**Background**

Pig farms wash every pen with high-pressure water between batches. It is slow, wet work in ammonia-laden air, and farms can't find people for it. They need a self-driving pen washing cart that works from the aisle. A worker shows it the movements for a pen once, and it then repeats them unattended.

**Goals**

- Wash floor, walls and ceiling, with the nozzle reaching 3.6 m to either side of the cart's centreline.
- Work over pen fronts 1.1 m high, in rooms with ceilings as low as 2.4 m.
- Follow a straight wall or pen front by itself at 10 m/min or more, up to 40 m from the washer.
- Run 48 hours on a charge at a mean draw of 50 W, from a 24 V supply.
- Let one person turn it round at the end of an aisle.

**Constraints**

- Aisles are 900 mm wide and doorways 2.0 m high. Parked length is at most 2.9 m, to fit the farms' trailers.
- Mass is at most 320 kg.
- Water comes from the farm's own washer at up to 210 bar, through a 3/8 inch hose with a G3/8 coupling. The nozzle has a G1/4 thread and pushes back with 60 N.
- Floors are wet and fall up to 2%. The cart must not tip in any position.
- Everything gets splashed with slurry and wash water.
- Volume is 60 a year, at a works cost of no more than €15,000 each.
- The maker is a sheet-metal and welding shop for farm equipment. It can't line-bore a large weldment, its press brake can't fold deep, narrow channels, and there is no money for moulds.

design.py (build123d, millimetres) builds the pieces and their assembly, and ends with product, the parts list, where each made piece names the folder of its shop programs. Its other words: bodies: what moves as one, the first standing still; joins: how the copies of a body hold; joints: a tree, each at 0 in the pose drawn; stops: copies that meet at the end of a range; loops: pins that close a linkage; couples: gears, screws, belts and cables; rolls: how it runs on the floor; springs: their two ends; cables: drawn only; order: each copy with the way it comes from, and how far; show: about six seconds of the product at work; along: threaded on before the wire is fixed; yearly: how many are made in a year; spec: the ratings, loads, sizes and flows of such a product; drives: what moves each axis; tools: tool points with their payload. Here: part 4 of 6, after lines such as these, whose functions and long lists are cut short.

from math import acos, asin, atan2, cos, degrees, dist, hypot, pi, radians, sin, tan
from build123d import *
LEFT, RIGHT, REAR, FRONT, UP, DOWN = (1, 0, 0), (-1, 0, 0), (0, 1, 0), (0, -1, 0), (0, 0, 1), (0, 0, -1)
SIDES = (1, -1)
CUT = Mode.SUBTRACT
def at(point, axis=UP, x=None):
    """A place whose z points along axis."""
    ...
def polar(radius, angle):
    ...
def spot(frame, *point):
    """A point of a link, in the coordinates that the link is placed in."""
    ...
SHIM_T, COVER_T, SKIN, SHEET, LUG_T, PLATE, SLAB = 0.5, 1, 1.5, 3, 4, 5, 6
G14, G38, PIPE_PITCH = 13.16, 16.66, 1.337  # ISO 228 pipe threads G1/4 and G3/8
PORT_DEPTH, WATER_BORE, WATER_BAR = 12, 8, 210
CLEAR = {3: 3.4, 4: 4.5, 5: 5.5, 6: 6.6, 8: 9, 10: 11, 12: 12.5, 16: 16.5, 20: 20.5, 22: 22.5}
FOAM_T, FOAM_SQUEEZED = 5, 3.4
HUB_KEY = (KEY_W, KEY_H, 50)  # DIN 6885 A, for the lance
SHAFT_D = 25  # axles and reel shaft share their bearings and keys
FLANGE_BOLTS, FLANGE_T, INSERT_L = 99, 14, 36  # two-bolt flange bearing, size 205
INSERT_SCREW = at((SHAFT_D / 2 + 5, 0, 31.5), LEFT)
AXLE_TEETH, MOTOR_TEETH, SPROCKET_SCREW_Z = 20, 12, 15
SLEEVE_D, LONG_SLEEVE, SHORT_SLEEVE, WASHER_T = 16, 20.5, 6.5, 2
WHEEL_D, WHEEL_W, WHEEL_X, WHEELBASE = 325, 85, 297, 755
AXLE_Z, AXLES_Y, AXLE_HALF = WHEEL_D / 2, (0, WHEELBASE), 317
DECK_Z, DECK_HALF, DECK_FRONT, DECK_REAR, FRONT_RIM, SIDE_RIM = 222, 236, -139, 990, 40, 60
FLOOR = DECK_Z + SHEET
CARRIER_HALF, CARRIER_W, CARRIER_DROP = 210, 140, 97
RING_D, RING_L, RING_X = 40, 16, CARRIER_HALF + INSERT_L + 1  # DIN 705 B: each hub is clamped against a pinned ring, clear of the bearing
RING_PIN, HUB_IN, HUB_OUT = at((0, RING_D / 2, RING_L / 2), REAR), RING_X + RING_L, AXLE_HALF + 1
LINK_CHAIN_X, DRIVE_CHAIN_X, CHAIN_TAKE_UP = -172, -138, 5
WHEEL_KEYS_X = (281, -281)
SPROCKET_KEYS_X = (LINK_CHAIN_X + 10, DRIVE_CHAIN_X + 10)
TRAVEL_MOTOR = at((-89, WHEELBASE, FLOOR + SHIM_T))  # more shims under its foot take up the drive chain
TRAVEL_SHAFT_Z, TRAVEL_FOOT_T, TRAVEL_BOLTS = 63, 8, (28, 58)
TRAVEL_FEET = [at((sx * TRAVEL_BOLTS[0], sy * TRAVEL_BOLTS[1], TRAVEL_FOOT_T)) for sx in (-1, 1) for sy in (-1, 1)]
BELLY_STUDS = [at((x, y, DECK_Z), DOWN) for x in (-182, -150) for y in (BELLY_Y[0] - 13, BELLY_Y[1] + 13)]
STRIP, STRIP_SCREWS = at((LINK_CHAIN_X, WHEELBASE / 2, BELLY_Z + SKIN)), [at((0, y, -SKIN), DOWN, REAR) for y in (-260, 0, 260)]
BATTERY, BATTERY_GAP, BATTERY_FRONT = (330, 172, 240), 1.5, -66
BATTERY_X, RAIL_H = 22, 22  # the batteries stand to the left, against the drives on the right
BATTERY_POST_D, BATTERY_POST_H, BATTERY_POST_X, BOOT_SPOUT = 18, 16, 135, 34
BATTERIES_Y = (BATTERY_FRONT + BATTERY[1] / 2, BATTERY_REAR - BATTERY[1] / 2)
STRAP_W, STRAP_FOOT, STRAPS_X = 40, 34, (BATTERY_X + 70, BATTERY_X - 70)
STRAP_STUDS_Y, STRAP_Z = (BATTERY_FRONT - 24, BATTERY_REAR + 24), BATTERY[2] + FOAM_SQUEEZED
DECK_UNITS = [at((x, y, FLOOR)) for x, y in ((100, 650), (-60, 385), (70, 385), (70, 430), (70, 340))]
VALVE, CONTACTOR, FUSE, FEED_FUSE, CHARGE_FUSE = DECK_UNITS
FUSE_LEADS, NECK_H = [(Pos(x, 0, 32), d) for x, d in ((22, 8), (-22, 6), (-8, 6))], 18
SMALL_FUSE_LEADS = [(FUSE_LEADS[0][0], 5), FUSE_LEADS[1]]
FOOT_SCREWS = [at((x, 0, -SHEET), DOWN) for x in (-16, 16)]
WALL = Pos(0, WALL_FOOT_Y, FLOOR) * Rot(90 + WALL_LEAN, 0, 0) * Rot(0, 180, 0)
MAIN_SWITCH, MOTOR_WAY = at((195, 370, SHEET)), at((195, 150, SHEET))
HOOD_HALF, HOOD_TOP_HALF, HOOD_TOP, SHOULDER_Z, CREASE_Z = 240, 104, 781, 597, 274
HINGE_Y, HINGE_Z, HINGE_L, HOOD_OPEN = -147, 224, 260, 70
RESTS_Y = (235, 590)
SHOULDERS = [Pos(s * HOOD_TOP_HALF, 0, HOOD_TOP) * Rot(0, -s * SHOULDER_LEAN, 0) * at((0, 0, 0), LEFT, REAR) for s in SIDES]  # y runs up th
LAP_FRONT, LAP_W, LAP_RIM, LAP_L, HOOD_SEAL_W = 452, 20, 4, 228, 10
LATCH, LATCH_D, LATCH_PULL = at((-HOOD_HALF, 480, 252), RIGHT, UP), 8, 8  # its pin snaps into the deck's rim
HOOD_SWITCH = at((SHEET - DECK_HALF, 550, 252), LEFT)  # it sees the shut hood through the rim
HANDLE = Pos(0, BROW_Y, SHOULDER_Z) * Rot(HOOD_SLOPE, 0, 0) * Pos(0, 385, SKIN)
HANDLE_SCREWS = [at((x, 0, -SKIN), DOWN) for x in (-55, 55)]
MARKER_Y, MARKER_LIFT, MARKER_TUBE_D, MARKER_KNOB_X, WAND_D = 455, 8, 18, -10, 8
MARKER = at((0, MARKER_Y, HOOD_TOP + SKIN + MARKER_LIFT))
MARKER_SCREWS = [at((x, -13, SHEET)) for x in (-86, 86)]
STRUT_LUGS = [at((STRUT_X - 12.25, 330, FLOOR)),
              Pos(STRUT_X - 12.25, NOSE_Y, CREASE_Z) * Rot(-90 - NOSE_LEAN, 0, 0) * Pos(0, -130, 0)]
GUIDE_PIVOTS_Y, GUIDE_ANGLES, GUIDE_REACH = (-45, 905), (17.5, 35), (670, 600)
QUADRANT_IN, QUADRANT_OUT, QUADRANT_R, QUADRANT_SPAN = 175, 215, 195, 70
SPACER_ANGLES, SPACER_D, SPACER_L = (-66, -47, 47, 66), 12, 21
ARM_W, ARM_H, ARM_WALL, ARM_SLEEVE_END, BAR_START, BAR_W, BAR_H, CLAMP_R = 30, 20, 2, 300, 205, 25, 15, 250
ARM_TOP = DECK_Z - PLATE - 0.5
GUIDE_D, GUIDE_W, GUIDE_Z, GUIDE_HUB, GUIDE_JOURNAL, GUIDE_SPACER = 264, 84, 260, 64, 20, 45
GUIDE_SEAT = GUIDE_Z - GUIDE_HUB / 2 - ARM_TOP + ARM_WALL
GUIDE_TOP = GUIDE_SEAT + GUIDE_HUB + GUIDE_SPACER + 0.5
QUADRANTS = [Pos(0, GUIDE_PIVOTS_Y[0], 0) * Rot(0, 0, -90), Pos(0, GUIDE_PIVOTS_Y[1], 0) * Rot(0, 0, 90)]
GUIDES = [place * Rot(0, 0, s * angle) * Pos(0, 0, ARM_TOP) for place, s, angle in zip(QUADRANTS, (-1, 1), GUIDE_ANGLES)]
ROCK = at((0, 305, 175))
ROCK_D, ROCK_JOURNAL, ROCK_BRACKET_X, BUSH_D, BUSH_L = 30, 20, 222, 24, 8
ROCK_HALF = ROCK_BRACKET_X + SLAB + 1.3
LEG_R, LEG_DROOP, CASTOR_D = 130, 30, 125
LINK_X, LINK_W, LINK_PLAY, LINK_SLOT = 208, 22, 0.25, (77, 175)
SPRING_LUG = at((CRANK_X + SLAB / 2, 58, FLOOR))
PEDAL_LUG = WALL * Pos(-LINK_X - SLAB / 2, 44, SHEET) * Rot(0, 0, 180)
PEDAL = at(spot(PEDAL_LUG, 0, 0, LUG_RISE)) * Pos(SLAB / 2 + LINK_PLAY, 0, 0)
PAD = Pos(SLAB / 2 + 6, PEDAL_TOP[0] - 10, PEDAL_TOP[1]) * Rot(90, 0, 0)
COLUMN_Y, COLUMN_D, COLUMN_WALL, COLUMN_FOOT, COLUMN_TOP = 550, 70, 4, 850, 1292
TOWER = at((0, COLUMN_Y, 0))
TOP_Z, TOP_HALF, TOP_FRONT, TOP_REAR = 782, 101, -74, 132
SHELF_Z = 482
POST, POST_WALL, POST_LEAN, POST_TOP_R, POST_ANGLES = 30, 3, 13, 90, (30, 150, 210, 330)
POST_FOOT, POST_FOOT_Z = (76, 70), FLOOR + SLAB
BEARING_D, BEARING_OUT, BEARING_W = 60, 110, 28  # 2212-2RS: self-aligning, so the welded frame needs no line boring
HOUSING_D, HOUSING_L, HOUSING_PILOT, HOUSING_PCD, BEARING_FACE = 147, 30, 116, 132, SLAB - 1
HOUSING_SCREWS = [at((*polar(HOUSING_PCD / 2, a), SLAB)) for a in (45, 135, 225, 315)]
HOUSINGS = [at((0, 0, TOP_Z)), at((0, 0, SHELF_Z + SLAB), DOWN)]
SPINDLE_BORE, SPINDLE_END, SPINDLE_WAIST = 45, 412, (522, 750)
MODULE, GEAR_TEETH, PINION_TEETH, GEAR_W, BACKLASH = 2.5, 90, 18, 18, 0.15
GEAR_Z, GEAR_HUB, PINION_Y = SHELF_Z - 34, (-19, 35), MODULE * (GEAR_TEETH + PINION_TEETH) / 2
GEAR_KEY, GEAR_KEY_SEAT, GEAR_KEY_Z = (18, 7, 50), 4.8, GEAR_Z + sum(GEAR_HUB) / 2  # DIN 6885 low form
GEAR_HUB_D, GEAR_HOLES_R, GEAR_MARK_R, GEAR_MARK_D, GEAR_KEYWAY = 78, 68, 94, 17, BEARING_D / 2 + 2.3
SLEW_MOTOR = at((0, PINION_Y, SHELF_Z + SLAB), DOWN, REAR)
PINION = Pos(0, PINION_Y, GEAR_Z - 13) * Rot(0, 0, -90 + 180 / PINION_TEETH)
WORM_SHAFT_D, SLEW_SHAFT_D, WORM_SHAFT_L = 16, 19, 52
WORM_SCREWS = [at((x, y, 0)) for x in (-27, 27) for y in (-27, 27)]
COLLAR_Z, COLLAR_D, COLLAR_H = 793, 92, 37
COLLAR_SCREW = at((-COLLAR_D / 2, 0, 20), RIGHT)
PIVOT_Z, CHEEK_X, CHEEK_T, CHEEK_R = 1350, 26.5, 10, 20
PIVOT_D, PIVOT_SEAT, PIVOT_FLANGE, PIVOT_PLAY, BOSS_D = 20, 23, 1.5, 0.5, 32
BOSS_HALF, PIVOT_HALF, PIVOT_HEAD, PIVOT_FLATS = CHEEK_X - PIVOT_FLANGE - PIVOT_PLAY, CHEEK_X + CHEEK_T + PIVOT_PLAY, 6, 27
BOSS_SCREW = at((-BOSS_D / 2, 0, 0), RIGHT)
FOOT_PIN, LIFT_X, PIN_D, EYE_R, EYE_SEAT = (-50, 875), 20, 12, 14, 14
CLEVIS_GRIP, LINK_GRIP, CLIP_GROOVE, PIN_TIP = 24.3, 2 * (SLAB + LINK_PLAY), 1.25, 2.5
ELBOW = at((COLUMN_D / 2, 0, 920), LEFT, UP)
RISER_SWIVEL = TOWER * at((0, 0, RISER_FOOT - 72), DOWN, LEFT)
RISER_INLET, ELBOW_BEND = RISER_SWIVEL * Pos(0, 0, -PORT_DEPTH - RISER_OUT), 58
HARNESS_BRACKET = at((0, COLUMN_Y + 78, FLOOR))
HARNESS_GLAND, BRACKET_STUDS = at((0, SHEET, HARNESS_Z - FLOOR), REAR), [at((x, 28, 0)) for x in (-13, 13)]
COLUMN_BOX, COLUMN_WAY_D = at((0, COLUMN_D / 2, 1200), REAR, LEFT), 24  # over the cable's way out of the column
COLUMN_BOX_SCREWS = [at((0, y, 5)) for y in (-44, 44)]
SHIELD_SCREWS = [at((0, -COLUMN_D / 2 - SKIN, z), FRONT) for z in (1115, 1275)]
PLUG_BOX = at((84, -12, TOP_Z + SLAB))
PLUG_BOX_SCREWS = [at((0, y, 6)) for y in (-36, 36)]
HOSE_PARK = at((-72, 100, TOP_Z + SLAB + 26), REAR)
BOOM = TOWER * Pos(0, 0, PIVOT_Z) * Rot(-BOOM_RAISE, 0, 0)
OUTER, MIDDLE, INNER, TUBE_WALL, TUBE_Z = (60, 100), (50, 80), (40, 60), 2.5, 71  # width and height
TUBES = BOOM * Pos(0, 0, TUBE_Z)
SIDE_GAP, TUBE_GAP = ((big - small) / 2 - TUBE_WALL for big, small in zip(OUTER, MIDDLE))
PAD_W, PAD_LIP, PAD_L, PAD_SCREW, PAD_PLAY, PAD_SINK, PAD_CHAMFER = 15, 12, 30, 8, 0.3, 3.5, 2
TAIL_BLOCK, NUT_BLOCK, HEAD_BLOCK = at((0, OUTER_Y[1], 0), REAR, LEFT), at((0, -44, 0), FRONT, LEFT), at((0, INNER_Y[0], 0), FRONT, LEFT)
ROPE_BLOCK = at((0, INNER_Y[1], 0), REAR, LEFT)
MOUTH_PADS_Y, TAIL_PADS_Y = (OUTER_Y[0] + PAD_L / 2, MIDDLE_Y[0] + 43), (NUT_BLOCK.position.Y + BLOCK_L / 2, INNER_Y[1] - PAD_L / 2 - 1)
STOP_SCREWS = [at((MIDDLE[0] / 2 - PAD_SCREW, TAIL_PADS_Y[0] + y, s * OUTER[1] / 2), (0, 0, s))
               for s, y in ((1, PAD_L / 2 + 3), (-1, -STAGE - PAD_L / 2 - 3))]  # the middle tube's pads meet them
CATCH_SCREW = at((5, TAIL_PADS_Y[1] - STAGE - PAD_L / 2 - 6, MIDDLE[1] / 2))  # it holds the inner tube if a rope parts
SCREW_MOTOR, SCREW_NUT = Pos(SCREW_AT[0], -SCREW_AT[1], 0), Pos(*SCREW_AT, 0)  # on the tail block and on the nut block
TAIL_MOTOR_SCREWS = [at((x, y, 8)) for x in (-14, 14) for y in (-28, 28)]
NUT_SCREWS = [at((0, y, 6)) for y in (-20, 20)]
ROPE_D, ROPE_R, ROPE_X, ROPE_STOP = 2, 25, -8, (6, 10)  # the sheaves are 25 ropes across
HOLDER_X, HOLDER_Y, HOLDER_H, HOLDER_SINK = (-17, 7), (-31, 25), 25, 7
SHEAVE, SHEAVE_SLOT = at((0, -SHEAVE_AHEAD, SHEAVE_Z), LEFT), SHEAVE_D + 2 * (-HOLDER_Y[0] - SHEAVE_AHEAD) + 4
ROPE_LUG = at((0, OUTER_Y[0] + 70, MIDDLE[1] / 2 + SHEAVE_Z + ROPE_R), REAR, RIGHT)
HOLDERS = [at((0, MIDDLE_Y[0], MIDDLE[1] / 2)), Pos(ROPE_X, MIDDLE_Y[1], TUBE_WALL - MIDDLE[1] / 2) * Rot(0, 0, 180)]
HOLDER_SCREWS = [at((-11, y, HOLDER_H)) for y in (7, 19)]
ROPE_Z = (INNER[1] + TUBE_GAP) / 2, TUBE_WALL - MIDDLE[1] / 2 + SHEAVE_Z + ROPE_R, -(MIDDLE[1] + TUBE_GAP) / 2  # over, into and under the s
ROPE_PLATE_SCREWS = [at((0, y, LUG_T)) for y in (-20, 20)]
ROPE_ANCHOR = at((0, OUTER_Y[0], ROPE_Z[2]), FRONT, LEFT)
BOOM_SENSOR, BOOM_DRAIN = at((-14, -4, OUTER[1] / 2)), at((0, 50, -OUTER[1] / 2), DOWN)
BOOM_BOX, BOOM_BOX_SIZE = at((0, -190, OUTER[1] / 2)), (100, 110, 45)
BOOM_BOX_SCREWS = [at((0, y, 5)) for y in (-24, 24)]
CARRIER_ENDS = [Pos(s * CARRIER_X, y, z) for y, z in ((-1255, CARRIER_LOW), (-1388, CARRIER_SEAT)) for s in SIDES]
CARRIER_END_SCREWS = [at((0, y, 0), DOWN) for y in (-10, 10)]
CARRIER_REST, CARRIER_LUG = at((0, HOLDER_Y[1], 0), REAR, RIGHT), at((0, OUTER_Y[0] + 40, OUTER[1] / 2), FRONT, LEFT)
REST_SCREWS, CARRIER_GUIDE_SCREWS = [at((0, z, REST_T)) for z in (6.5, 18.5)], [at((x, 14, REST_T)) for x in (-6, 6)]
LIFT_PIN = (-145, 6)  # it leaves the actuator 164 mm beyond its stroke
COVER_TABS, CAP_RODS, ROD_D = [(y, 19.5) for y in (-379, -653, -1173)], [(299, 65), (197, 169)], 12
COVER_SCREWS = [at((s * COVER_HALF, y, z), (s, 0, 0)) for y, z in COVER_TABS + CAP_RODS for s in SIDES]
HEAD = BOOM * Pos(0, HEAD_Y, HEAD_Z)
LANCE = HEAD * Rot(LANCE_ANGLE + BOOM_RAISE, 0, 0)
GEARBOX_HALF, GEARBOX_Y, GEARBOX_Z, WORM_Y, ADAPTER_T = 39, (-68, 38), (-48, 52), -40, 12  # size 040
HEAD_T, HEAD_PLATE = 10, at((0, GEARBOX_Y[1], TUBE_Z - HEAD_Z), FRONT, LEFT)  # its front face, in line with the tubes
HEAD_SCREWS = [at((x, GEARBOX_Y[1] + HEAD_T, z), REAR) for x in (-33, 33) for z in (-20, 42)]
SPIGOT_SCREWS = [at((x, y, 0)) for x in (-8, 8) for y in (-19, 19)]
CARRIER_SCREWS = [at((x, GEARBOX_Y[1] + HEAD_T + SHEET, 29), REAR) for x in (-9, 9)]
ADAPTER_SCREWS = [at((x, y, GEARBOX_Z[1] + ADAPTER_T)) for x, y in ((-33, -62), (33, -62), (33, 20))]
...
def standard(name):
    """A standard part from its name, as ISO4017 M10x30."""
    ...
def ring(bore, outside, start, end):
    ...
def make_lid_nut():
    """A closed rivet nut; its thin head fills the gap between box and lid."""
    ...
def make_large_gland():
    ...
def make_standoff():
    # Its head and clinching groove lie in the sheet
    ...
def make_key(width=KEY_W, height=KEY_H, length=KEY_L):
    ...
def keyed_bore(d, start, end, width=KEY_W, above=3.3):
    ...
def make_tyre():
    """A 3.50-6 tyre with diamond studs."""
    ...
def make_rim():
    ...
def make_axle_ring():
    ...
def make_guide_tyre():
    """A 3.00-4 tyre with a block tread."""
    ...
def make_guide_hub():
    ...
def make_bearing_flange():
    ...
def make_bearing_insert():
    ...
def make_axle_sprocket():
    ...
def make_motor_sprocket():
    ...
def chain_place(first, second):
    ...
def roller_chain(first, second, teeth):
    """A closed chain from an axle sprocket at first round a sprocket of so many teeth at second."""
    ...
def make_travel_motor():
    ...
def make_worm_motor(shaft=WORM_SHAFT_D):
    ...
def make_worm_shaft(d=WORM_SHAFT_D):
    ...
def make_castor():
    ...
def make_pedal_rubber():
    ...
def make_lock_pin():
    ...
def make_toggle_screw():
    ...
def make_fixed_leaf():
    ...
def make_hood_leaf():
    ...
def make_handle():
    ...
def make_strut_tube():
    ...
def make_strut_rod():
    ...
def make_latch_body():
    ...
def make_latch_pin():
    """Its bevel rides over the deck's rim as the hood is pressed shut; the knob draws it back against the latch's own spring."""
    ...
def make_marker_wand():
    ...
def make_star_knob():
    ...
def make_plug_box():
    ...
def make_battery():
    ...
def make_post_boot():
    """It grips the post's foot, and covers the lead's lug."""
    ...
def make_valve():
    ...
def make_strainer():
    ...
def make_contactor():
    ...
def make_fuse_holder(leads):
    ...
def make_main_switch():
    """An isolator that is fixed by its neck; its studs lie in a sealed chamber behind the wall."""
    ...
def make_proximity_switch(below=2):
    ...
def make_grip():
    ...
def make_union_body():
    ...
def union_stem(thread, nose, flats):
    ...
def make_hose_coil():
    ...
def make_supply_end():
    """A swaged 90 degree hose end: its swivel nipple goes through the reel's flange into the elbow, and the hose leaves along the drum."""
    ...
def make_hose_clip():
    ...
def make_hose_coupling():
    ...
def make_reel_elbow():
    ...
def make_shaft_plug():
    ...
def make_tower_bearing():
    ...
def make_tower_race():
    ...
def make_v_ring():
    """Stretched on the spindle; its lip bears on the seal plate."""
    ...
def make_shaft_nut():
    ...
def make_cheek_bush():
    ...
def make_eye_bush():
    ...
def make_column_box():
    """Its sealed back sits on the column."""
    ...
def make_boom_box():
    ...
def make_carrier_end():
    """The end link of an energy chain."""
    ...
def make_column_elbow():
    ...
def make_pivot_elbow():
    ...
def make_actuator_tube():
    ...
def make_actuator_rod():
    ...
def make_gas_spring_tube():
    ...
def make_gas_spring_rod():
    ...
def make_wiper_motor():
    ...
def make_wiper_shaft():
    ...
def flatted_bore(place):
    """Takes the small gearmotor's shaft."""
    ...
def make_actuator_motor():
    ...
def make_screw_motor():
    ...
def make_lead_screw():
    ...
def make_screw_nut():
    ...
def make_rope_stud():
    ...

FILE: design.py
def make_gearbox():
    across = at((0, 0, 0), LEFT)
    with BuildPart() as part:
        slab(Plane.YZ.offset(-GEARBOX_HALF), oblong(*GEARBOX_Y, *GEARBOX_Z, 5), 2 * GEARBOX_HALF)
        for s in SIDES:
            face = at((s * GEARBOX_HALF, 0, 0), (s, 0, 0), UP)
            turned([(36, -3), (42, -3), (44, 0), (36, 0)], face, CUT)
            boss(face, 70, 0, 2)
            hole([face * Pos(*polar(30.5, 45 + 90 * k), 2) for k in range(4)], 5, 4)  # the sunk screws of its bearing covers
            hole([at((s * GEARBOX_HALF, -56, z), (s, 0, 0)) for z in (-34, 33)], 8, 7)
        boss(across, WHEEL_HUB_D + 0.1, -41, 41, CUT)
        boss(across, 62.2, -10.1, 10.1, CUT)
        boss(Pos(0, WORM_Y, 0), 18, -30, 30, CUT)
        boss(Pos(0, WORM_Y, 0), 20.1, 30, GEARBOX_Z[1], CUT)
        hole(HEAD_SCREWS, 6, 12, HEAD_T)
        hole(ADAPTER_SCREWS, 5, 10, ADAPTER_T)
        hole(GUARD_BOLTS, 6, 12, SKIN)
        hole(ARM_UNION * UNION_STOP, 6, 13)
    return part.part


def make_gearbox_worm():
    top = GEARBOX_Z[1] + ADAPTER_T
    with BuildPart() as part:
        turned(stepped([(20, 2, top - 30.1), (17.8, top - 30.1, top + 29)]))
        flatted_bore(Location())
    return part.part


def make_gearbox_wheel():
    end = GEARBOX_HALF + 3
    with BuildPart() as part:
        turned(stepped([(WHEEL_HUB_D, -end, -10), (62, -10, 10), (WHEEL_HUB_D, 10, end)]))
        keyed_bore(ARM_SHAFT_D, -end, end)
    return part.part


def make_lance_elbow():
    inlet = at((0, 0, 0), RIGHT)
    with BuildPart() as part:
        hexagon(22, -8, PIPE_X - HUB_END, inlet)
        boss(inlet, G14, 0, PIPE_X - HUB_END + PORT_DEPTH)
        boss(Location(), 20, -24, 0)
        boss(inlet, WATER_BORE, -4, 30, CUT)
        boss(Location(), WATER_BORE, -24, 0, CUT)
        hole(at((0, 0, -24), DOWN), G14, PORT_DEPTH)
    return part.part


def make_swivel_body():
    with BuildPart() as part:
        turned(stepped([(24, -68, -24), (G14, -24, -12)]))
        hexagon(22, -38, -24)
        boss(Location(), WATER_BORE, -68, -12, CUT)
        boss(Location(), 14.1, -68, -44, CUT)
        boss(Location(), 19.1, -58.05, -51.95, CUT)
    return part.part


def make_swivel_stem():
    with BuildPart() as part:
        turned(stepped([(20, -85, -69), (14, -69, -58), (19, -58, -52), (14, -52, -45)], 7))
        boss(Location(), G14, -85, STEM_Z[1], CUT)
    return part.part


def make_angle_gear():
    with BuildPart() as part:
        block((-17, 17), (-SUPPORT_D / 2, 20), ANGLE_GEAR_Z)
        boss(NOZZLE_MOTOR, 32, 0, NOZZLE_MOTOR_Y - 19)
        boss(NOZZLE_MOTOR, 64, 0, 5)
        boss(NOZZLE_MOTOR, 18.1, 0, NOZZLE_MOTOR_Y - 5, CUT)
        boss(placed(NOZZLE_MOTOR, WIPER_SCREWS[1:]), CLEAR[6], 0, 5, CUT)
        boss(Location(), 19.1, *ANGLE_GEAR_Z, CUT)
        hole(GEAR_SCREWS, 5, 14, SHEET)
    return part.part


def make_angle_gear_input():
    with BuildPart() as part:
        boss(Location(), 18, 2, NOZZLE_MOTOR_Y - 9.8)
        flatted_bore(Location())
    return part.part


def make_angle_gear_output():
    low, high = ANGLE_GEAR_Z
    with BuildPart() as part:
        turned(stepped([(24, low - 12, low - 0.2), (19, low - 0.2, high)], PIPE_D + 0.03))
        hole(at((12, 0, STEM_FLAT_Z), LEFT), 5, 12)
    return part.part


def make_hose_end():
    with BuildPart() as part:
        turned(stepped([(19, -52, -28), (13, -28, 0)]))
        hexagon(19, -21, 0)
        boss(Location(), WATER_BORE, -52, 0, CUT)
        boss(Location(), 16, -52, -34, CUT)
        hole(Location(), G14, PORT_DEPTH)
    return part.part


def make_nozzle_bend():
    top = PIPE_Z[0] + PORT_DEPTH
    with BuildPart() as part:
        with BuildLine() as path:
            FilletPolyline((0, 0, top), (0, 0, BEND_Z), spot(NOZZLE, 0, 0, PORT_DEPTH), radius=30)
        with BuildSketch(Plane.XY.offset(top)):
            Circle(G14 / 2)
        sweep(path=path.wire())
        hexagon(19, top - 20, top)
        hexagon(17, -9, 0, NOZZLE)
        with BuildSketch(Plane.XY.offset(top)):
            Circle(3.5)
        sweep(path=path.wire(), mode=CUT)
        hole(Pos(0, 0, top), G14, PORT_DEPTH)
    return part.part


def make_nozzle():
    with BuildPart() as part:
        turned([(G14 / 2, 0), (21, 0), (27, 12, 10), (27, 40, 60), (14, NOZZLE_L, 3), (6, NOZZLE_L), (1, NOZZLE_L - 10), (4, PORT_DEPTH),
                (G14 / 2, PORT_DEPTH)])
        with Locations(*[Rot(0, 0, 45 * k) * Pos(23, 0, 62) * Rot(0, -12, 0) for k in range(8)]):
            Box(4, 4, 56, mode=CUT)
    return part.part


# ================================================================ where the copies lie
def flip(depth):
    """From a screw's head to the nut's seat, depth below it."""
    return Pos(0, 0, -depth) * Rot(180, 0, 0)


def moved(places, step):
    return [place * step for place in places]


AXLES = [at((0, y, AXLE_Z), LEFT, UP) for y in AXLES_Y]
WHEELS = [at((s * WHEEL_X, y, AXLE_Z), (s, 0, 0), UP) for y in AXLES_Y for s in SIDES]
FLANGE_BEARINGS = [at((s * CARRIER_HALF, y, AXLE_Z), (s, 0, 0), REAR) for y in AXLES_Y for s in SIDES] + placed(UPRIGHTS, REEL_BEARINGS)
FLANGE_HOLES = [bearing * Pos(s * FLANGE_BOLTS / 2, 0, FLANGE_T) for bearing in FLANGE_BEARINGS for s in SIDES]
REEL_SHAFT = REEL * at((0, 0, 0), LEFT, UP)
AXLE_SPROCKETS = [AXLES[0] * Pos(0, 0, LINK_CHAIN_X), AXLES[1] * Pos(0, 0, LINK_CHAIN_X), AXLES[1] * Pos(0, 0, DRIVE_CHAIN_X),
                  REEL_SHAFT * Pos(0, 0, REEL_CHAIN_X)]
TRAVEL_SHAFT = TRAVEL_MOTOR * at((-39, 0, TRAVEL_SHAFT_Z), RIGHT, UP)
MOTOR_SPROCKETS = [TRAVEL_SHAFT * Pos(0, 0, TRAVEL_SHAFT.position.X - DRIVE_CHAIN_X), UPRIGHTS * REEL_MOTOR * flip(-UPRIGHT_X - REEL_CHAIN_X)]
CHAINS = [(AXLE_SPROCKETS[0], AXLE_SPROCKETS[1], AXLE_TEETH), (AXLE_SPROCKETS[2], MOTOR_SPROCKETS[0], MOTOR_TEETH),
          (AXLE_SPROCKETS[3], MOTOR_SPROCKETS[1], MOTOR_TEETH)]
ARM_SHAFT = LANCE * at((0, 0, 0), LEFT, UP)
KEYS = [AXLES[0] * key_seat(SPROCKET_KEYS_X[0]), *(AXLES[1] * key_seat(z) for z in SPROCKET_KEYS_X), REEL_SHAFT * key_seat(REEL_CHAIN_X + 12),
        *(axle * key_seat(z) for axle in AXLES for z in WHEEL_KEYS_X)]
AXLE_RINGS = moved(WHEELS, Pos(0, 0, RING_X - WHEEL_X))
POSTS = [TOWER * Rot(0, 0, a) * Pos(post_radius(POST_FOOT_Z), 0, POST_FOOT_Z) * Rot(0, -POST_LEAN, 0) for a in POST_ANGLES]
QUADRANT_SPACERS = [place * Pos(*polar(QUADRANT_R, a), DECK_Z - PLATE - SPACER_L) for place in QUADRANTS for a in SPACER_ANGLES]
GUIDE_AXLES = [guide * Pos(reach, 0, -ARM_WALL) for guide, reach in zip(GUIDES, GUIDE_REACH)]
GUIDE_WHEELS = moved(GUIDE_AXLES, Pos(0, 0, GUIDE_SEAT + GUIDE_HUB / 2))
GUIDE_SLEEVES = [at((0, y, ARM_TOP + 0.25), DOWN) for y in GUIDE_PIVOTS_Y]
LONG_SLEEVES = moved(STRUT_PINS, Pos(0, 0, -LONG_SLEEVE / 2)) + [CASTOR * Pos(0, 0, -LONG_SLEEVE), CASTOR]
PEDAL_SLEEVE = PEDAL * at((-0.25, 0, 0), LEFT)
ROCK_ENDS = [ROCK * at((s * ROCK_HALF, 0, 0), (s, 0, 0)) for s in SIDES]
BUSHES = moved(ROCK_ENDS, Pos(0, 0, -1.3))
CHEEK_BUSHES = [TOWER * at((s * CHEEK_X, 0, PIVOT_Z), (-s, 0, 0)) for s in SIDES]
EYE_BUSHES = [frame * at((s * LIFT_X, *pin), LEFT) for frame, pin in ((TOWER, FOOT_PIN), (BOOM, LIFT_PIN)) for s in SIDES]
SLEW = TOWER * Rot(0, 0, 90)
TOWER_BEARINGS = [TOWER * housing * Pos(0, 0, BEARING_FACE - BEARING_W) for housing in HOUSINGS]
PIVOT_PIN = BOOM * at((0, 0, 0), LEFT, REAR)
PIVOT_ELBOW, BOOM_BOSS = PIVOT_PIN * Pos(0, 0, PIVOT_HALF + PIVOT_HEAD), BOOM * at((0, 0, 0), LEFT, REAR)
LINK_PINS = [LINK * at((-SLAB - LINK_PLAY, 0, 0), RIGHT, REAR), LINK * at((2 * SLAB + LINK_PLAY, 0, LINK_L), LEFT, REAR)]
CLEVIS_PINS = [strut * at((s * 12, 0, z), (s, 0, 0), REAR) for strut, s in ((LIFT, -1), (GAS, 1)) for z in (0, LIFT_L)]
MOUTH_PADS = placed(TUBES, tube_corners(MIDDLE, MOUTH_PADS_Y[0]) + tube_corners(INNER, MOUTH_PADS_Y[1]))
TAIL_PADS = placed(TUBES, tube_corners(MIDDLE, TAIL_PADS_Y[0]) + tube_corners(INNER, TAIL_PADS_Y[1]))
ROPE_STOPS = [TUBES * ROPE_BLOCK * Pos(0, -ROPE_Z[0], LUG_T), TUBES * ROPE_BLOCK * Pos(ROPE_X, -ROPE_Z[1], 0) * flip(0),
              TUBES * ROPE_ANCHOR * Pos(0, 0, LUG_T)]
SHEAVES = [TUBES * holder * SHEAVE for holder in HOLDERS]
WIPERS = [HEAD * ARM_MOTOR, WATER * NOZZLE_MOTOR, LIFT * LIFT_MOTOR]
UNIONS = [UPRIGHTS * UNION_PAD * Pos(0, 0, UNION_GAP), HEAD * ARM_UNION]
HOME_FLAG = HEAD * Rot(-FOLDED, 0, 0) * at((-GEARBOX_HALF - 3.1, 0, 0), RIGHT, REAR)
HANDLEBAR_AXIS = UPRIGHTS * at((0, *HANDLEBAR), LEFT)
MARKER_AXIS = MARKER * at((0, 0, SHEET + MARKER_TUBE_D / 2), LEFT, UP)
DESK_LID, CABINET_LID = DESK * lid_top(DESK_SIZE), CABINET * lid_top(CABINET_SIZE)
LID_SCREWS = placed(DESK, lid_screws(DESK_SIZE)) + placed(CABINET, lid_screws(CABINET_SIZE))
BOX_GLANDS = placed(DESK, DESK_GLANDS) + placed(CABINET, SMALL_GLANDS)
LARGE_GLANDS = [CABINET * CABINET_GLANDS["tower"], HARNESS_BRACKET * HARNESS_GLAND]
# Weld studs hold the battery straps, the harness's bracket and the belly guard: each stud, and the sheet that its nut clamps
STUDS = [*((at((x, y, FLOOR)), SHEET) for x in STRAPS_X for y in STRAP_STUDS_Y), *((HARNESS_BRACKET * stud, SHEET) for stud in BRACKET_STUDS),
         *((stud, SKIN) for stud in BELLY_STUDS)]
STUD_WASHERS = [stud * Pos(0, 0, sheet) for stud, sheet in STUDS]
STUD_NUTS = moved(STUD_WASHERS, Pos(0, 0, WASHER[6][2]))
BOOTS = [Pos(BATTERY_X + s * BATTERY_POST_X, y, FLOOR + BATTERY[2]) * Rot(0, 0, angle)
         for s, angles in ((-1, (90, -90)), (1, (65, 65))) for y, angle in zip(BATTERIES_Y, angles)]
PAD_SHIMS = moved(MOUTH_PADS, Pos(SIDE_GAP - SHIM_T, 0, TUBE_GAP - SHIM_T)) + TAIL_PADS
DUCT_BUSHES = moved(WIPERS, WIPER_AXIS * DUCT_MOUTH)
BOX_FLOOR_SCREWS = placed(DESK, DESK_SCREWS) + placed(CABINET, CABINET_SCREWS)
BLOCK_SCREWS = [TUBES * frame * screw for frame, size in ((TAIL_BLOCK, OUTER), (HEAD_BLOCK, INNER)) for screw in block_screws(size)]
SWIVELS = [WATER, RISER_SWIVEL]
TIP_BOLTS = [LANCE * at((SUPPORT_X, -TIP_W / 2 - 1, z), FRONT) for z in TIP_BOLTS_Z]

# Each fastener's standard and its places; all are stainless A2 but the clinch nuts, which are hardened to bite in 304
FASTENERS = {
    "Bearing bolt": ("ISO4017 M10x35", FLANGE_HOLES[:8]),
    "Reel bolt": ("ISO7380 M10x30", moved(FLANGE_HOLES[8:], flip(FLANGE_T + SHEET))),
    "Bearing nut": ("ISO7040 M10", moved(FLANGE_HOLES[:8], flip(FLANGE_T + PLATE)) + FLANGE_HOLES[8:]),
    "Insert screw": ("ISO4026 M6x5", moved(FLANGE_BEARINGS, INSERT_SCREW)),
    "Ring pin": ("ISO2338 6x40", moved(AXLE_RINGS, RING_PIN * flip(0))),
    "Wheel stud": ("ROD M12x40", moved(WHEELS, Pos(0, 0, AXLE_HALF - WHEEL_X + 22))),
    "Wheel nut": ("ISO7040 M12", moved(WHEELS, Pos(0, 0, HUB_OUT - WHEEL_X + 3)) + moved(GUIDE_AXLES, Pos(0, 0, GUIDE_TOP + 2.5))),
    "Hub screw": ("ISO4026 M6x6", [*moved(AXLE_SPROCKETS, at((SHAFT_D / 2 + 9, 0, SPROCKET_SCREW_Z), LEFT)),
                                   *moved(MOTOR_SPROCKETS, at((WORM_SHAFT_D / 2 + 8, 0, SPROCKET_SCREW_Z), LEFT)),
                                   TOWER * PINION * at((0, SLEW_SHAFT_D / 2 + 6, 6), REAR)]),
    "Travel bolt": ("ISO4017 M8x35", placed(TRAVEL_MOTOR, TRAVEL_FEET)),
    "Travel nut": ("ISO7040 M8", moved(placed(TRAVEL_MOTOR, TRAVEL_FEET), flip(TRAVEL_FOOT_T + SHIM_T + SHEET + PLATE))),
    "Belly stud": ("ISO13918 M6x12", BELLY_STUDS),
    "Belly nut": ("ISO7040 M6", STUD_NUTS[6:]),

    "Strip screw": ("ISO7380 M5x10", placed(STRIP, STRIP_SCREWS)),
    "Foot screw": ("ISO7380 M5x12", [frame * screw for frame in DECK_UNITS for screw in FOOT_SCREWS]),
    "Strap stud": ("ISO13918 M6x16", [stud for stud, _ in STUDS[:6]]),
    "Stud washer": ("ISO7089 M6", STUD_WASHERS),
    "Strap nut": ("ISO7040 M6", STUD_NUTS[:6]),
    "Latch nut": ("ISO4035 M16x1.5", [LATCH]),
    "Pivot washer": ("ISO7089 M10", moved(LONG_SLEEVES[:2], Pos(0, 0, LONG_SLEEVE)) + [PEDAL_SLEEVE * Pos(0, 0, SHORT_SLEEVE)]),
    "Guide bolt": ("ISO4017 M8x30", moved(GUIDE_SLEEVES, Pos(0, 0, LONG_SLEEVE + WASHER_T))),
    "Strut bolt": ("ISO4017 M10x40", moved(LONG_SLEEVES[:2], Pos(0, 0, LONG_SLEEVE + WASHER_T))),
    "Pedal bolt": ("ISO4017 M10x30", [PEDAL_SLEEVE * flip(SLAB)]),
    "Castor bolt": ("ISO4017 M10x70", [CASTOR * Pos(0, 0, LONG_SLEEVE + SLAB)]),
    "Pivot nut": ("ISO7040 M10", [*moved(LONG_SLEEVES[:2], flip(LUG_T)), PEDAL_SLEEVE * Pos(0, 0, SHORT_SLEEVE + WASHER_T),
                                   CASTOR * flip(LONG_SLEEVE + SLAB)]),
    "Clamp nut": ("ISO4032 M8", moved(GUIDES, at((CLAMP_R, 0, -ARM_H), DOWN))),
    "End washer": ("ISO7089 M12", moved(GUIDE_AXLES, Pos(0, 0, GUIDE_TOP)) + ROCK_ENDS),
    "Rock bolt": ("ISO4017 M12x20", moved(ROCK_ENDS, Pos(0, 0, 2.5))),
    "Handle screw": ("ISO7380 M6x12", placed(HANDLE, HANDLE_SCREWS)),
    "Marker screw": ("ISO7380 M5x16", placed(MARKER, MARKER_SCREWS)),
    "Marker nut": ("CLINCH M5", moved(placed(MARKER, MARKER_SCREWS), flip(SHEET + MARKER_LIFT + SKIN))),
    "Housing screw": ("ISO7380 M8x20", [TOWER * housing * screw * Pos(0, 0, lift) for housing, lift in zip(HOUSINGS, (SKIN, 0)) for screw in HOUSING_SCREWS]),
    "Slew motor screw": ("ISO4762 M6x16", moved(placed(TOWER * SLEW_MOTOR, WORM_SCREWS), Pos(0, 0, SLAB))),
    "Reel motor screw": ("ISO4762 M6x12", moved(placed(UPRIGHTS * REEL_MOTOR, WORM_SCREWS), Pos(0, 0, SHEET))),
    "Plug box screw": ("ISO4762 M4x12", placed(TOWER * PLUG_BOX, PLUG_BOX_SCREWS)),
    "Collar screw": ("ISO4026 M5x10", [TOWER * Pos(0, 0, COLLAR_Z) * COLLAR_SCREW * Pos(0, 0, -1)]),
    "Plate screw": ("ISO7380 M4x6", placed(TOWER, SHIELD_SCREWS)),
    "Pin washer": ("ISO7089 M16", [PIVOT_PIN * flip(PIVOT_HALF)]),
    "Pin nut": ("ISO4035 M16", [PIVOT_PIN * flip(PIVOT_HALF + WASHER[16][2])]),
    "Boss screw": ("ISO4026 M8x8", [BOOM_BOSS * BOSS_SCREW * Pos(0, 0, PIVOT_D / 2 + 8 - BOSS_D / 2)]),
    "Column box screw": ("ISO4762 M4x10", placed(TOWER * COLUMN_BOX, COLUMN_BOX_SCREWS)),
    "Boom box screw": ("ISO4762 M4x8", placed(TUBES * BOOM_BOX, BOOM_BOX_SCREWS)),
    "Pin clip": ("DIN6799 10", moved(CLEVIS_PINS, Pos(0, 0, -CLEVIS_GRIP - 1.2)) + moved(LINK_PINS, Pos(0, 0, -LINK_GRIP - 1.2))),
    "Stop nut": ("ISO4032 M6", placed(TUBES, STOP_SCREWS)),
    "Stop screw": ("ISO7380 M6x12", moved(placed(TUBES, STOP_SCREWS), Pos(0, 0, NUT_HEIGHT[6][0]))),
    "Catch screw": ("ISO7380 M5x8", [TUBES * CATCH_SCREW]),
    "Pad screw": ("ISO7380 M5x8", moved(MOUTH_PADS, Pos(-PAD_SCREW, 0, TUBE_GAP + TUBE_WALL))),
    "Tail pad screw": ("ISO7380 M5x16", moved(TAIL_PADS, Pos(-PAD_SCREW, 0, TUBE_GAP - PAD_PLAY - PAD_SINK))),
    "Rope plate screw": ("ISO7380 M5x16", placed(TUBES * ROPE_BLOCK, ROPE_PLATE_SCREWS)),
    "Rest screw": ("ISO7380 M5x25", placed(TUBES * HOLDERS[0] * CARRIER_REST, REST_SCREWS)),
    "Carrier guide screw": ("ISO7380 M5x20", placed(TUBES * CARRIER_LUG, CARRIER_GUIDE_SCREWS)),
    "Carrier end screw": ("ISO7045 M3x6", [BOOM * end * screw * Pos(0, 0, sheet) for end, sheet in zip(CARRIER_ENDS, (SKIN, SKIN, SHEET, SHEET))
                                           for screw in CARRIER_END_SCREWS]),
    "Cover nut": ("CLINCH M5", moved(placed(BOOM, COVER_SCREWS[:2 * len(COVER_TABS)]), flip(COVER_T + SKIN))),
    "Block screw": ("ISO7380 M5x10", BLOCK_SCREWS),
    "Tail motor screw": ("ISO4762 M5x20", placed(TUBES * TAIL_BLOCK * SCREW_MOTOR, TAIL_MOTOR_SCREWS)),
    "Nut screw": ("ISO4762 M5x20", placed(TUBES * NUT_BLOCK * SCREW_NUT, NUT_SCREWS)),
    "Holder screw": ("ISO4762 M5x25", [TUBES * holder * screw * Pos(0, 0, -HOLDER_SINK) for holder in HOLDERS for screw in HOLDER_SCREWS]),
    "Sheave pin": ("ISO2338 6x24", moved(SHEAVES, flip(-HOLDER_X[1]))),
    "Cover screw": ("ISO7380 M5x10", placed(BOOM, COVER_SCREWS)),
    "Rope nut": ("ISO4032 M5", [TUBES * ROPE_LUG * Pos(0, 0, SLAB), TUBES * ROPE_LUG * flip(0)]),
    "Spigot screw": ("ISO4762 M6x16", moved(placed(HEAD * HEAD_PLATE, SPIGOT_SCREWS), Pos(0, 0, -6.5))),
    "Carrier screw": ("ISO7380 M5x12", placed(HEAD, CARRIER_SCREWS)),
    "Head screw": ("ISO4762 M6x20", placed(HEAD, HEAD_SCREWS)),
    "Adapter screw": ("ISO4762 M5x20", placed(HEAD, ADAPTER_SCREWS)),
    "Guard bolt": ("ISO4017 M6x12", placed(HEAD, GUARD_BOLTS)),
    "Wiper screw": ("ISO4762 M6x16", moved(placed(WIPERS[0], WIPER_SCREWS) + placed(WIPERS[1], WIPER_SCREWS[1:]), Pos(0, 0, 5))),
    "Reel union screw": ("ISO4762 M6x35", [UNIONS[0] * UNION_STOP * Pos(0, 0, STOP_L)]),
    "Arm union screw": ("ISO4762 M6x40", [UNIONS[1] * UNION_STOP * Pos(0, 0, STOP_L)]),
    "Clip screw": ("ISO7380 M6x12", [REEL * REEL_FLANGES[0] * CLIP_SCREW]),
    "Clip nut": ("ISO7040 M6", [REEL * REEL_FLANGES[0] * CLIP_SCREW * flip(2 * SKIN)]),
    "Flag screw": ("ISO4026 M5x10", [HOME_FLAG * FLAG_SCREW * Pos(0, 0, ARM_SHAFT_D / 2 + 10 - FLAG_R)]),
    "Gear bolt": ("ISO4017 M5x16", placed(WATER, GEAR_SCREWS)),
    "Spindle screw": ("ISO4026 M5x6", [WATER * at((PIPE_D / 2 + 5, 0, STEM_FLAT_Z), LEFT)]),
    "Tip bolt": ("ISO7380 M5x40", TIP_BOLTS),
    "Tip nut": ("ISO7040 M5", moved(TIP_BOLTS, flip(TIP_W + 2))),
    "Chain guard screw": ("ISO7380 M5x8", placed(UPRIGHTS, CHAIN_GUARD_SCREWS)),
    "Chain guard nut": ("CLINCH M5", moved(placed(UPRIGHTS, CHAIN_GUARD_SCREWS), flip(SHEET + SKIN))),
    "Switch nut": ("ISO4035 M12x1", [TOWER * Pos(GEAR_MARK_R, 0, SHELF_Z + SLAB), TUBES * BOOM_SENSOR, HEAD * LANCE_SENSOR, HOOD_SWITCH]),
    "Saddle screw": ("ISO7380 M5x8", placed(UPRIGHTS, SADDLES)),
    "Clutch nut": ("ISO4035 M12", [UPRIGHTS * CLUTCH * flip(SHEET)]),
    "Box screw": ("ISO7380 M5x8", moved(BOX_FLOOR_SCREWS, Pos(0, 0, SEAL_WASHER_T))),
    "Desk nut": ("CLINCH M5", moved(placed(DESK, DESK_SCREWS), flip(SKIN + SHEET))),
    "Lid screw": ("ISO7380 M4x8", LID_SCREWS),
    "Keypad screw": ("ISO7380 M4x6", placed(DESK_LID * KEYPAD, KEYPAD_SCREWS)),
    "Gland": ("GLAND M16", BOX_GLANDS),
    "Large gland nut": ("ISO4035 M20x1.5", [LARGE_GLANDS[0] * flip(SKIN), LARGE_GLANDS[1] * flip(SHEET)]),
    "Gland nut": ("ISO4035 M16x1.5", [*moved(BOX_GLANDS, flip(SKIN)), UPRIGHTS * SOCKET * flip(SHEET)]),
    "Board screw": ("ISO7045 M3x6", [CABINET * Pos(*place, BOARD_LIFT + BOARD_SIZE[2]) for place in BOARD_HOLES]),
}


def lay(piece, places):
    return [place * piece for place in places]


def fasteners(name):
    kind, places = FASTENERS[name]
    return lay(standard(kind), places)


if __name__ == "__main__":
    assembly = Compound(children=[
        Location() * make_deck(),  # Deck-1
        *lay(make_axle_carrier(), [Pos(0, y, 0) for y in AXLES_Y]),  # Axle carrier
        WALL * make_rear_wall(),  # Rear wall-1
        *lay(make_gusset(), [Pos(x, 0, 0) for x in (UPRIGHT_X - SHEET, -UPRIGHT_X)]),  # Gusset
        *lay(make_tower_post(), POSTS),  # Tower post
        *lay(make_post_foot(), [Pos(post.position) * Pos(0, 0, -SLAB) for post in POSTS]),  # Post foot
        TOWER * Pos(0, 0, SHELF_Z) * make_shelf(),  # Shelf-1
        TOWER * Pos(0, 0, TOP_Z) * make_top_plate(),  # Top plate-1
        *lay(make_shoulder_lap(), [place * Pos(0, 0, -s * (FOAM_SQUEEZED + SKIN / 2)) for place, s in zip(SHOULDERS, SIDES)]),  # Shoulder lap
        *lay(make_shoulder_seal(), [place * Pos(0, 0, -s * (FOAM_SQUEEZED - FOAM_T / 2)) for place, s in zip(SHOULDERS, SIDES)]),  # Shoulder seal
        Location() * make_front_lap(),  # Front lap-1
        Pos(0, LAP_FRONT, HOOD_TOP - FOAM_SQUEEZED) * make_front_seal(),  # Front seal-1
        UPRIGHTS * make_left_upright(),  # Left upright-1
        UPRIGHTS * make_right_upright(),  # Right upright-1
        UPRIGHTS * UNION_PAD * make_union_pad(),  # Union pad-1
        UPRIGHTS * make_chain_guard(),  # Chain guard-1
        UPRIGHTS * make_cross_panel(),  # Cross panel-1
        DESK * make_desk_bracket(),  # Desk bracket-1
        HANDLEBAR_AXIS * make_handlebar(),  # Handlebar-1
        *lay(make_grip(), [UPRIGHTS * at((s * HANDLEBAR_HALF, *HANDLEBAR), (s, 0, 0)) for s in SIDES]),  # Grip
        *lay(make_hood_rest(), [Pos(0, y, 0) * Rot(0, 0, a) for y in RESTS_Y for a in (0, 180)]),  # Hood rest
        *lay(make_pivot_lug(), [*STRUT_LUGS, SPRING_LUG]),  # Pivot lug
        PEDAL_LUG * make_pedal_lug(),  # Pedal lug-1
        TOWER * Pos(HOSE_PARK.position) * make_hose_holder(),  # Hose holder-1
        TOWER * HOSE_PARK * make_hose_coupling(),  # Hose coupling-1
        WALL * HOSE_GUIDE * make_hose_guide(),  # Hose guide-1
        # Running gear
        *lay(make_axle(), AXLES),  # Axle
        *lay(make_key(), KEYS),  # Key
        *lay(make_axle_ring(), AXLE_RINGS),  # Axle ring
        *lay(make_bearing_flange(), FLANGE_BEARINGS),  # Bearing flange
        *lay(make_bearing_insert(), FLANGE_BEARINGS),  # Bearing insert
        *lay(make_rim(), WHEELS),  # Rim
        *lay(make_tyre(), WHEELS),  # Tyre
        *lay(ring(13, 37, 0, 3), moved(WHEELS, Pos(0, 0, HUB_OUT - WHEEL_X))),  # Wheel washer
        *lay(make_axle_sprocket(), AXLE_SPROCKETS),  # Axle sprocket
        *lay(make_motor_sprocket(), MOTOR_SPROCKETS),  # Motor sprocket
        chain_place(*CHAINS[0][:2]) * roller_chain(*CHAINS[0]),  # Link chain-1
        chain_place(*CHAINS[1][:2]) * roller_chain(*CHAINS[1]),  # Drive chain-1
        chain_place(*CHAINS[2][:2]) * roller_chain(*CHAINS[2]),  # Reel chain-1
        Location() * make_belly_guard(),  # Belly guard-1
        STRIP * make_wear_strip(),  # Wear strip-1
        ROCK * at((LINK_CHAIN_X, 0, 0), LEFT) * make_chain_slipper(),  # Chain slipper-1
        *lay(make_motor_shim(), [TRAVEL_MOTOR * Rot(0, 0, a) for a in (0, 180)]),  # Motor shim
        TRAVEL_MOTOR * make_travel_motor(),  # Travel motor-1
        TRAVEL_SHAFT * make_worm_shaft(),  # Travel shaft-1
        # Guide arms
        *lay(make_quadrant(), [place * Pos(0, 0, DECK_Z - PLATE - drop) for place in QUADRANTS for drop in (0, SPACER_L + PLATE)]),  # Quadrant
        *lay(make_quadrant_spacer(), QUADRANT_SPACERS),  # Quadrant spacer
        *lay(make_pivot_boss(), [Pos(0, y, DECK_Z) for y in GUIDE_PIVOTS_Y]),  # Pivot boss
        *lay(make_guide_sleeve(), GUIDE_SLEEVES),  # Guide sleeve
        *lay(make_guide_socket(), GUIDES),  # Guide socket
        GUIDES[0] * make_front_guide_bar(),  # Front guide bar-1
        GUIDES[1] * make_rear_guide_bar(),  # Rear guide bar-1
        *lay(make_toggle_screw(), moved(GUIDES, at((CLAMP_R, 0, -ARM_WALL - BAR_H - 34), DOWN, LEFT))),  # Toggle screw
        *lay(make_lock_pin(), moved(GUIDES, Pos(QUADRANT_R, 0, DECK_Z - ARM_TOP))),  # Lock pin
        *lay(make_guide_axle(), GUIDE_AXLES),  # Guide axle
        *lay(make_guide_hub(), GUIDE_WHEELS),  # Guide hub
        *lay(make_guide_tyre(), GUIDE_WHEELS),  # Guide tyre
        *lay(make_guide_spacer(), moved(GUIDE_AXLES, Pos(0, 0, GUIDE_TOP - GUIDE_SPACER - 0.25))),  # Guide spacer
        # Transport wheel
        *lay(make_rock_bracket(), [ROCK * Pos(x, 0, 0) for x in (ROCK_BRACKET_X, -ROCK_BRACKET_X - SLAB)]),  # Rock bracket
        ROCK * at((0, 0, 0), LEFT) * make_rock_shaft(),  # Rock shaft-1
        *lay(make_pivot_bush(), BUSHES),  # Pivot bush
        *lay(make_wheel_leg(), [ROCK * Pos(x, 0, 0) * Rot(-90 - LEG_DROOP, 0, 0) for x in (LONG_SLEEVE, -LONG_SLEEVE - SLAB)]),  # Wheel leg
        CRANK * make_crank(),  # Crank-1
        LINK * make_pedal_link(),  # Pedal link-1
        *lay(make_link_pin(), LINK_PINS),  # Link pin
        *lay(make_long_sleeve(), LONG_SLEEVES),  # Long sleeve
        CASTOR * make_castor(),  # Transport wheel-1
        SPRING * Pos(0, 0, SPRING_HOOKS[0]) * make_return_spring(),  # Return spring-1
        PEDAL * make_pedal(),  # Pedal-1
        PEDAL * PAD * make_tread_plate(),  # Tread plate-1
        PEDAL * PAD * Pos(0, 0, SHEET) * make_pedal_rubber(),  # Pedal rubber-1
        PEDAL_SLEEVE * make_short_sleeve(),  # Short sleeve-1
        # Hood
        Location() * make_hood_front(),  # Hood front-1
        Location() * make_left_hood_side(),  # Left hood side-1
        Location() * make_right_hood_side(),  # Right hood side-1
        Pos(0, HINGE_Y, HINGE_Z) * make_fixed_leaf(),  # Fixed leaf-1
        Pos(0, HINGE_Y, HINGE_Z) * make_hood_leaf(),  # Hood leaf-1
        HANDLE * make_handle(),  # Handle-1
        STRUT * make_strut_tube(),  # Strut tube-1
        STRUT * make_strut_rod(),  # Strut rod-1
        LATCH * make_latch_body(),  # Latch body-1
        LATCH * make_latch_pin(),  # Latch pin-1
        HOOD_SWITCH * make_proximity_switch(SHEET),  # Hood switch-1
        MARKER * make_marker_plate(),  # Marker plate-1
        *lay(make_marker_spacer(), moved(placed(MARKER, MARKER_SCREWS), flip(SHEET))),  # Marker spacer
        MARKER_AXIS * make_marker_tube(),  # Marker tube-1
        MARKER_AXIS * make_marker_wand(),  # Marker wand-1
        MARKER_AXIS * at((WAND_D / 2 + 19.95, 0, MARKER_KNOB_X), LEFT) * make_star_knob(),  # Star knob-1
        TOWER * PLUG_BOX * make_plug_box(),  # Plug box-1
        # Tower
        *lay(make_bearing_housing(), placed(TOWER, HOUSINGS)),  # Bearing housing
        *lay(make_tower_bearing(), TOWER_BEARINGS),  # Tower bearing
        *lay(make_tower_race(), TOWER_BEARINGS),  # Tower race
        SLEW * make_spindle(),  # Spindle-1
        TOWER * Pos(0, 0, SPINDLE_END) * make_spindle_bush(),  # Spindle bush-1
        HARNESS_BRACKET * make_harness_bracket(),  # Harness bracket-1

        SLEW * key_seat(GEAR_KEY_Z, BEARING_D, GEAR_KEY_SEAT) * make_key(*GEAR_KEY),  # Gear key-1
        SLEW * Pos(0, 0, GEAR_Z) * make_slew_gear(),  # Slew gear-1
        SLEW * Pos(0, 0, GEAR_Z + GEAR_HUB[0]) * make_shaft_nut(),  # Shaft nut-1
        TOWER * SLEW_MOTOR * make_worm_motor(SLEW_SHAFT_D),  # Slew motor-1
        TOWER * PINION * flip(GEAR_Z - 13 - SHELF_Z - SLAB) * make_worm_shaft(SLEW_SHAFT_D),  # Slew shaft-1
        TOWER * PINION * make_slew_pinion(),  # Slew pinion-1
        TOWER * Pos(GEAR_MARK_R, 0, GEAR_Z + GEAR_W + 4) * make_proximity_switch(),  # Home switch-1
        TOWER * HOUSINGS[0] * make_seal_plate(),  # Seal plate-1
        TOWER * Pos(0, 0, TOP_Z + SLAB + SKIN) * make_v_ring(),  # Seal ring-1
        TOWER * Pos(0, 0, COLLAR_Z) * make_collar(),  # Collar-1
        TOWER * make_column(),  # Column-1
        TOWER * make_riser(),  # Riser-1
        TOWER * Pos(0, 0, COLUMN_TOP) * make_column_cap(),  # Column cap-1
        *lay(make_fork_cheek(), [TOWER * Pos(x, 0, PIVOT_Z) for x in (CHEEK_X, -CHEEK_X - CHEEK_T)]),  # Fork cheek
        *lay(make_foot_lug(), [TOWER * Pos(s * LIFT_X, *FOOT_PIN) for s in SIDES]),  # Foot lug
        *lay(make_cheek_bush(), CHEEK_BUSHES),  # Cheek bush
        *lay(make_eye_bush(), EYE_BUSHES),  # Eye bush
        TOWER * COLUMN_BOX * make_column_box(),  # Column box-1
        TOWER * make_column_plate(),  # Column plate-1
        *lay(make_column_elbow(), [TOWER * ELBOW, RISER_INLET]),  # Column elbow
        TOWER * Pos(44, 0, FLOOR) * make_swivel_fork(),  # Swivel fork-1
        LIFT * make_actuator_tube(),  # Actuator tube-1
        LIFT * make_actuator_motor(),  # Actuator motor-1
        LIFT * make_actuator_rod(),  # Actuator rod-1
        GAS * make_gas_spring_tube(),  # Gas spring tube-1
        GAS * make_gas_spring_rod(),  # Gas spring rod-1
        *lay(make_clevis_pin(), CLEVIS_PINS),  # Clevis pin
        # Boom and telescope
        TUBES * make_outer_tube(),  # Outer tube-1
        *lay(make_boom_lug(), [BOOM * Pos(s * LIFT_X, 0, 0) for s in SIDES]),  # Boom lug
        BOOM_BOSS * make_boom_boss(),  # Boom boss-1
        PIVOT_PIN * make_pivot_pin(),  # Pivot pin-1
        PIVOT_ELBOW * make_pivot_elbow(),  # Pivot elbow-1
        *lay(make_cover_rod(), [BOOM * at((0, *place), LEFT) for place in CAP_RODS]),  # Cover rod
        BOOM * make_left_trough(),  # Left trough-1
        BOOM * make_right_trough(),  # Right trough-1
        *lay(make_carrier_end(), placed(BOOM, CARRIER_ENDS)),  # Carrier end
        TUBES * BOOM_BOX * make_boom_box(),  # Boom box-1
        BOOM * make_boom_cover(),  # Boom cover-1
        BOOM * make_boom_cover_side(),  # Boom cover side-1
        BOOM * make_tail_cap(),  # Tail cap-1
        TUBES * TAIL_BLOCK * make_tail_block(),  # Tail block-1
        TUBES * TAIL_BLOCK * SCREW_MOTOR * make_screw_motor(),  # Screw motor-1
        TUBES * TAIL_BLOCK * SCREW_MOTOR * make_lead_screw(),  # Lead screw-1
        TUBES * BOOM_SENSOR * Pos(0, 0, -6) * make_proximity_switch(),  # Home switch-2
        TUBES * make_middle_tube(),  # Middle tube-1
        TUBES * NUT_BLOCK * make_nut_block(),  # Nut block-1
        TUBES * NUT_BLOCK * SCREW_NUT * make_screw_nut(),  # Screw nut-1
        *lay(make_sheave_holder(), placed(TUBES, HOLDERS)),  # Sheave holder
        *lay(make_nut_plate(), placed(TUBES, HOLDERS)),  # Nut plate
        *lay(make_sheave(), SHEAVES),  # Sheave
        TUBES * ROPE_LUG * make_rope_lug(),  # Rope lug-1
        TUBES * ROPE_LUG * make_rope_stud(),  # Rope stud-1
        TUBES * ROPE_ANCHOR * make_rope_anchor(),  # Rope anchor-1
        TUBES * ROPE_BLOCK * make_rope_block(),  # Rope block-1
        TUBES * ROPE_BLOCK * make_rope_plate(),  # Rope plate-1
        *lay(ring(ROPE_D, ROPE_STOP[0], 0, ROPE_STOP[1]), ROPE_STOPS),  # Rope stop
        TUBES * HOLDERS[0] * CARRIER_REST * make_carrier_rest(),  # Carrier rest-1
        TUBES * CARRIER_LUG * make_carrier_lug(),  # Carrier lug-1
        TUBES * CARRIER_LUG * make_carrier_guide(),  # Carrier guide-1
        TUBES * make_inner_tube(),  # Inner tube-1
        TUBES * HEAD_BLOCK * make_head_block(),  # Head block-1
        BOOM * make_carrier_bracket(),  # Carrier bracket-1
        *lay(make_slide_pad(), MOUTH_PADS),  # Slide pad
        *lay(make_tail_pad(), TAIL_PADS),  # Tail pad
        *lay(make_pad_shim(), PAD_SHIMS),  # Pad shim
        # Head and lance
        HEAD * HEAD_PLATE * make_head_plate(),  # Head plate-1
        HEAD * make_gearbox(),  # Gearbox-1
        HEAD * ARM_MOTOR * make_gearbox_worm(),  # Gearbox worm-1
        ARM_SHAFT * make_gearbox_wheel(),  # Gearbox wheel-1
        HEAD * make_motor_adapter(),  # Motor adapter-1
        HEAD * make_guard(),  # Guard-1
        WIPERS[0] * make_wiper_motor(),  # Arm motor-1
        WIPERS[0] * make_wiper_shaft(),  # Arm motor shaft-1
        WIPERS[0] * make_gear_cover(),  # Head gear cover-1
        *lay(make_gear_cover(), WIPERS[1:]),  # Gear cover
        WIPERS[0] * WIPER_AXIS * make_motor_cap(),  # Head motor cap-1
        *lay(make_motor_cap(), moved(WIPERS[1:], WIPER_AXIS)),  # Motor cap
        UNIONS[1] * make_union_body(),  # Arm union body-1
        UNIONS[1] * union_stem(G14, UNION_NOSES[1], 17),  # Arm union stem-1
        *lay(make_union_spacer(), moved(UNIONS, UNION_STOP)),  # Union spacer
        HOME_FLAG * make_home_flag(),  # Home flag-1
        HEAD * LANCE_SENSOR * Pos(0, 0, FLAG_R + 4 - GEARBOX_Y[1] - HEAD_T) * make_proximity_switch(),  # Home switch-3
        ARM_SHAFT * make_arm_shaft(),  # Arm shaft-1
        ARM_SHAFT * key_seat(ARM_KEY_Z, ARM_SHAFT_D) * make_key(*HUB_KEY),  # Hub key-1
        LANCE * Pos(SUPPORT_X, 0, 0) * make_lance_tube(),  # Lance tube-1
        WATER * make_gear_plate(),  # Gear plate-1
        WATER * make_lance_elbow(),  # Lance elbow-1
        *lay(make_swivel_body(), SWIVELS),  # Swivel body
        *lay(make_swivel_stem(), SWIVELS),  # Swivel stem
        WATER * make_nozzle_spindle(),  # Nozzle spindle-1
        WATER * make_angle_gear(),  # Angle gear-1
        WATER * make_angle_gear_output(),  # Angle gear output-1
        WIPERS[1] * make_angle_gear_input(),  # Angle gear input-1
        WIPERS[1] * make_wiper_motor(),  # Nozzle motor-1
        WIPERS[1] * make_wiper_shaft(),  # Nozzle motor shaft-1
        *lay(make_hose_end(), [WATER * Pos(0, 0, FLEX_Z[1]), WATER * flip(-FLEX_Z[0])]),  # Hose end
        WATER * ring(WATER_BORE, 16, FLEX_Z[0] + 34, FLEX_Z[1] - 34),  # Coupling hose-1
        WATER * make_lance_pipe(),  # Lance pipe-1
        LANCE * make_tip_block(),  # Tip block-1
        WATER * make_nozzle_bend(),  # Nozzle bend-1
        WATER * NOZZLE * make_nozzle(),  # Nozzle-1
        # Reel
        REEL_SHAFT * make_reel_shaft(),  # Reel shaft-1
        REEL_SHAFT * make_reel_drum(),  # Reel drum-1
        *lay(make_reel_flange(), placed(REEL, REEL_FLANGES)),  # Reel flange
        *lay(make_reel_hub(), [REEL * at((s * (DRUM_HALF + SKIN), 0, 0), (s, 0, 0)) for s in SIDES]),  # Reel hub
        REEL * Pos(LOOP_X, 0, 0) * make_reel_pipe(),  # Reel pipe-1
        REEL * Pos(LOOP_X, *LOOP_PORT) * make_reel_elbow(),  # Reel elbow-1
        REEL_SHAFT * Pos(0, 0, REEL_SHAFT_HALF) * make_shaft_plug(),  # Shaft plug-1
        REEL_SHAFT * make_hose_coil(),  # Supply hose-1
        REEL * SUPPLY_END * make_supply_end(),  # Supply end-1
        REEL * SUPPLY_END * make_hose_clip(),  # Hose clip-1
        UNIONS[0] * make_union_body(),  # Union body-1
        UNIONS[0] * union_stem(G38, UNION_NOSES[0], 22),  # Union stem-1
        UPRIGHTS * REEL_MOTOR * make_worm_motor(),  # Reel motor-1
        UPRIGHTS * REEL_MOTOR * make_worm_shaft(),  # Reel motor shaft-1
        # Water, supply and controls
        VALVE * make_valve(),  # Valve-1
        VALVE * at((0, 30, 28), REAR) * make_strainer(),  # Strainer-1
        CONTACTOR * make_contactor(),  # Contactor-1
        FUSE * make_fuse_holder(FUSE_LEADS),  # Main fuse-1
        FEED_FUSE * make_fuse_holder(SMALL_FUSE_LEADS),  # Feed fuse-1
        CHARGE_FUSE * make_fuse_holder(SMALL_FUSE_LEADS),  # Charge fuse-1
        WALL * MAIN_SWITCH * make_main_switch(),  # Main switch-1
        *lay(make_battery(), [Pos(BATTERY_X, y, FLOOR) for y in BATTERIES_Y]),  # Battery
        *lay(make_post_boot(), BOOTS),  # Post boot
        *lay(make_battery_rail(), [Pos(BATTERY_X + s * ((BATTERY[0] + SHEET) / 2 + BATTERY_GAP), 0, FLOOR) for s in SIDES]),  # Battery rail
        *lay(make_battery_strap(), [Pos(x, 0, FLOOR) for x in STRAPS_X]),  # Battery strap
        *lay(make_battery_pad(), [Pos(x, y, FLOOR + STRAP_Z - FOAM_T) for x in STRAPS_X for y in BATTERIES_Y]),  # Battery pad
        CABINET * make_control_box(),  # Control box-1
        *lay(make_large_gland(), LARGE_GLANDS),  # Large gland
        CABINET_LID * make_control_lid(),  # Control lid-1
        CABINET_LID * flip(SKIN) * make_control_gasket(),  # Control gasket-1
        *lay(make_standoff(), [CABINET * Pos(*place, 0) for place in BOARD_HOLES]),  # Standoff
        *lay(make_lid_nut(), moved(LID_SCREWS, Pos(0, 0, -2))),  # Lid nut
        *lay(ring(5, 10, 0, SEAL_WASHER_T), BOX_FLOOR_SCREWS),  # Sealing washer
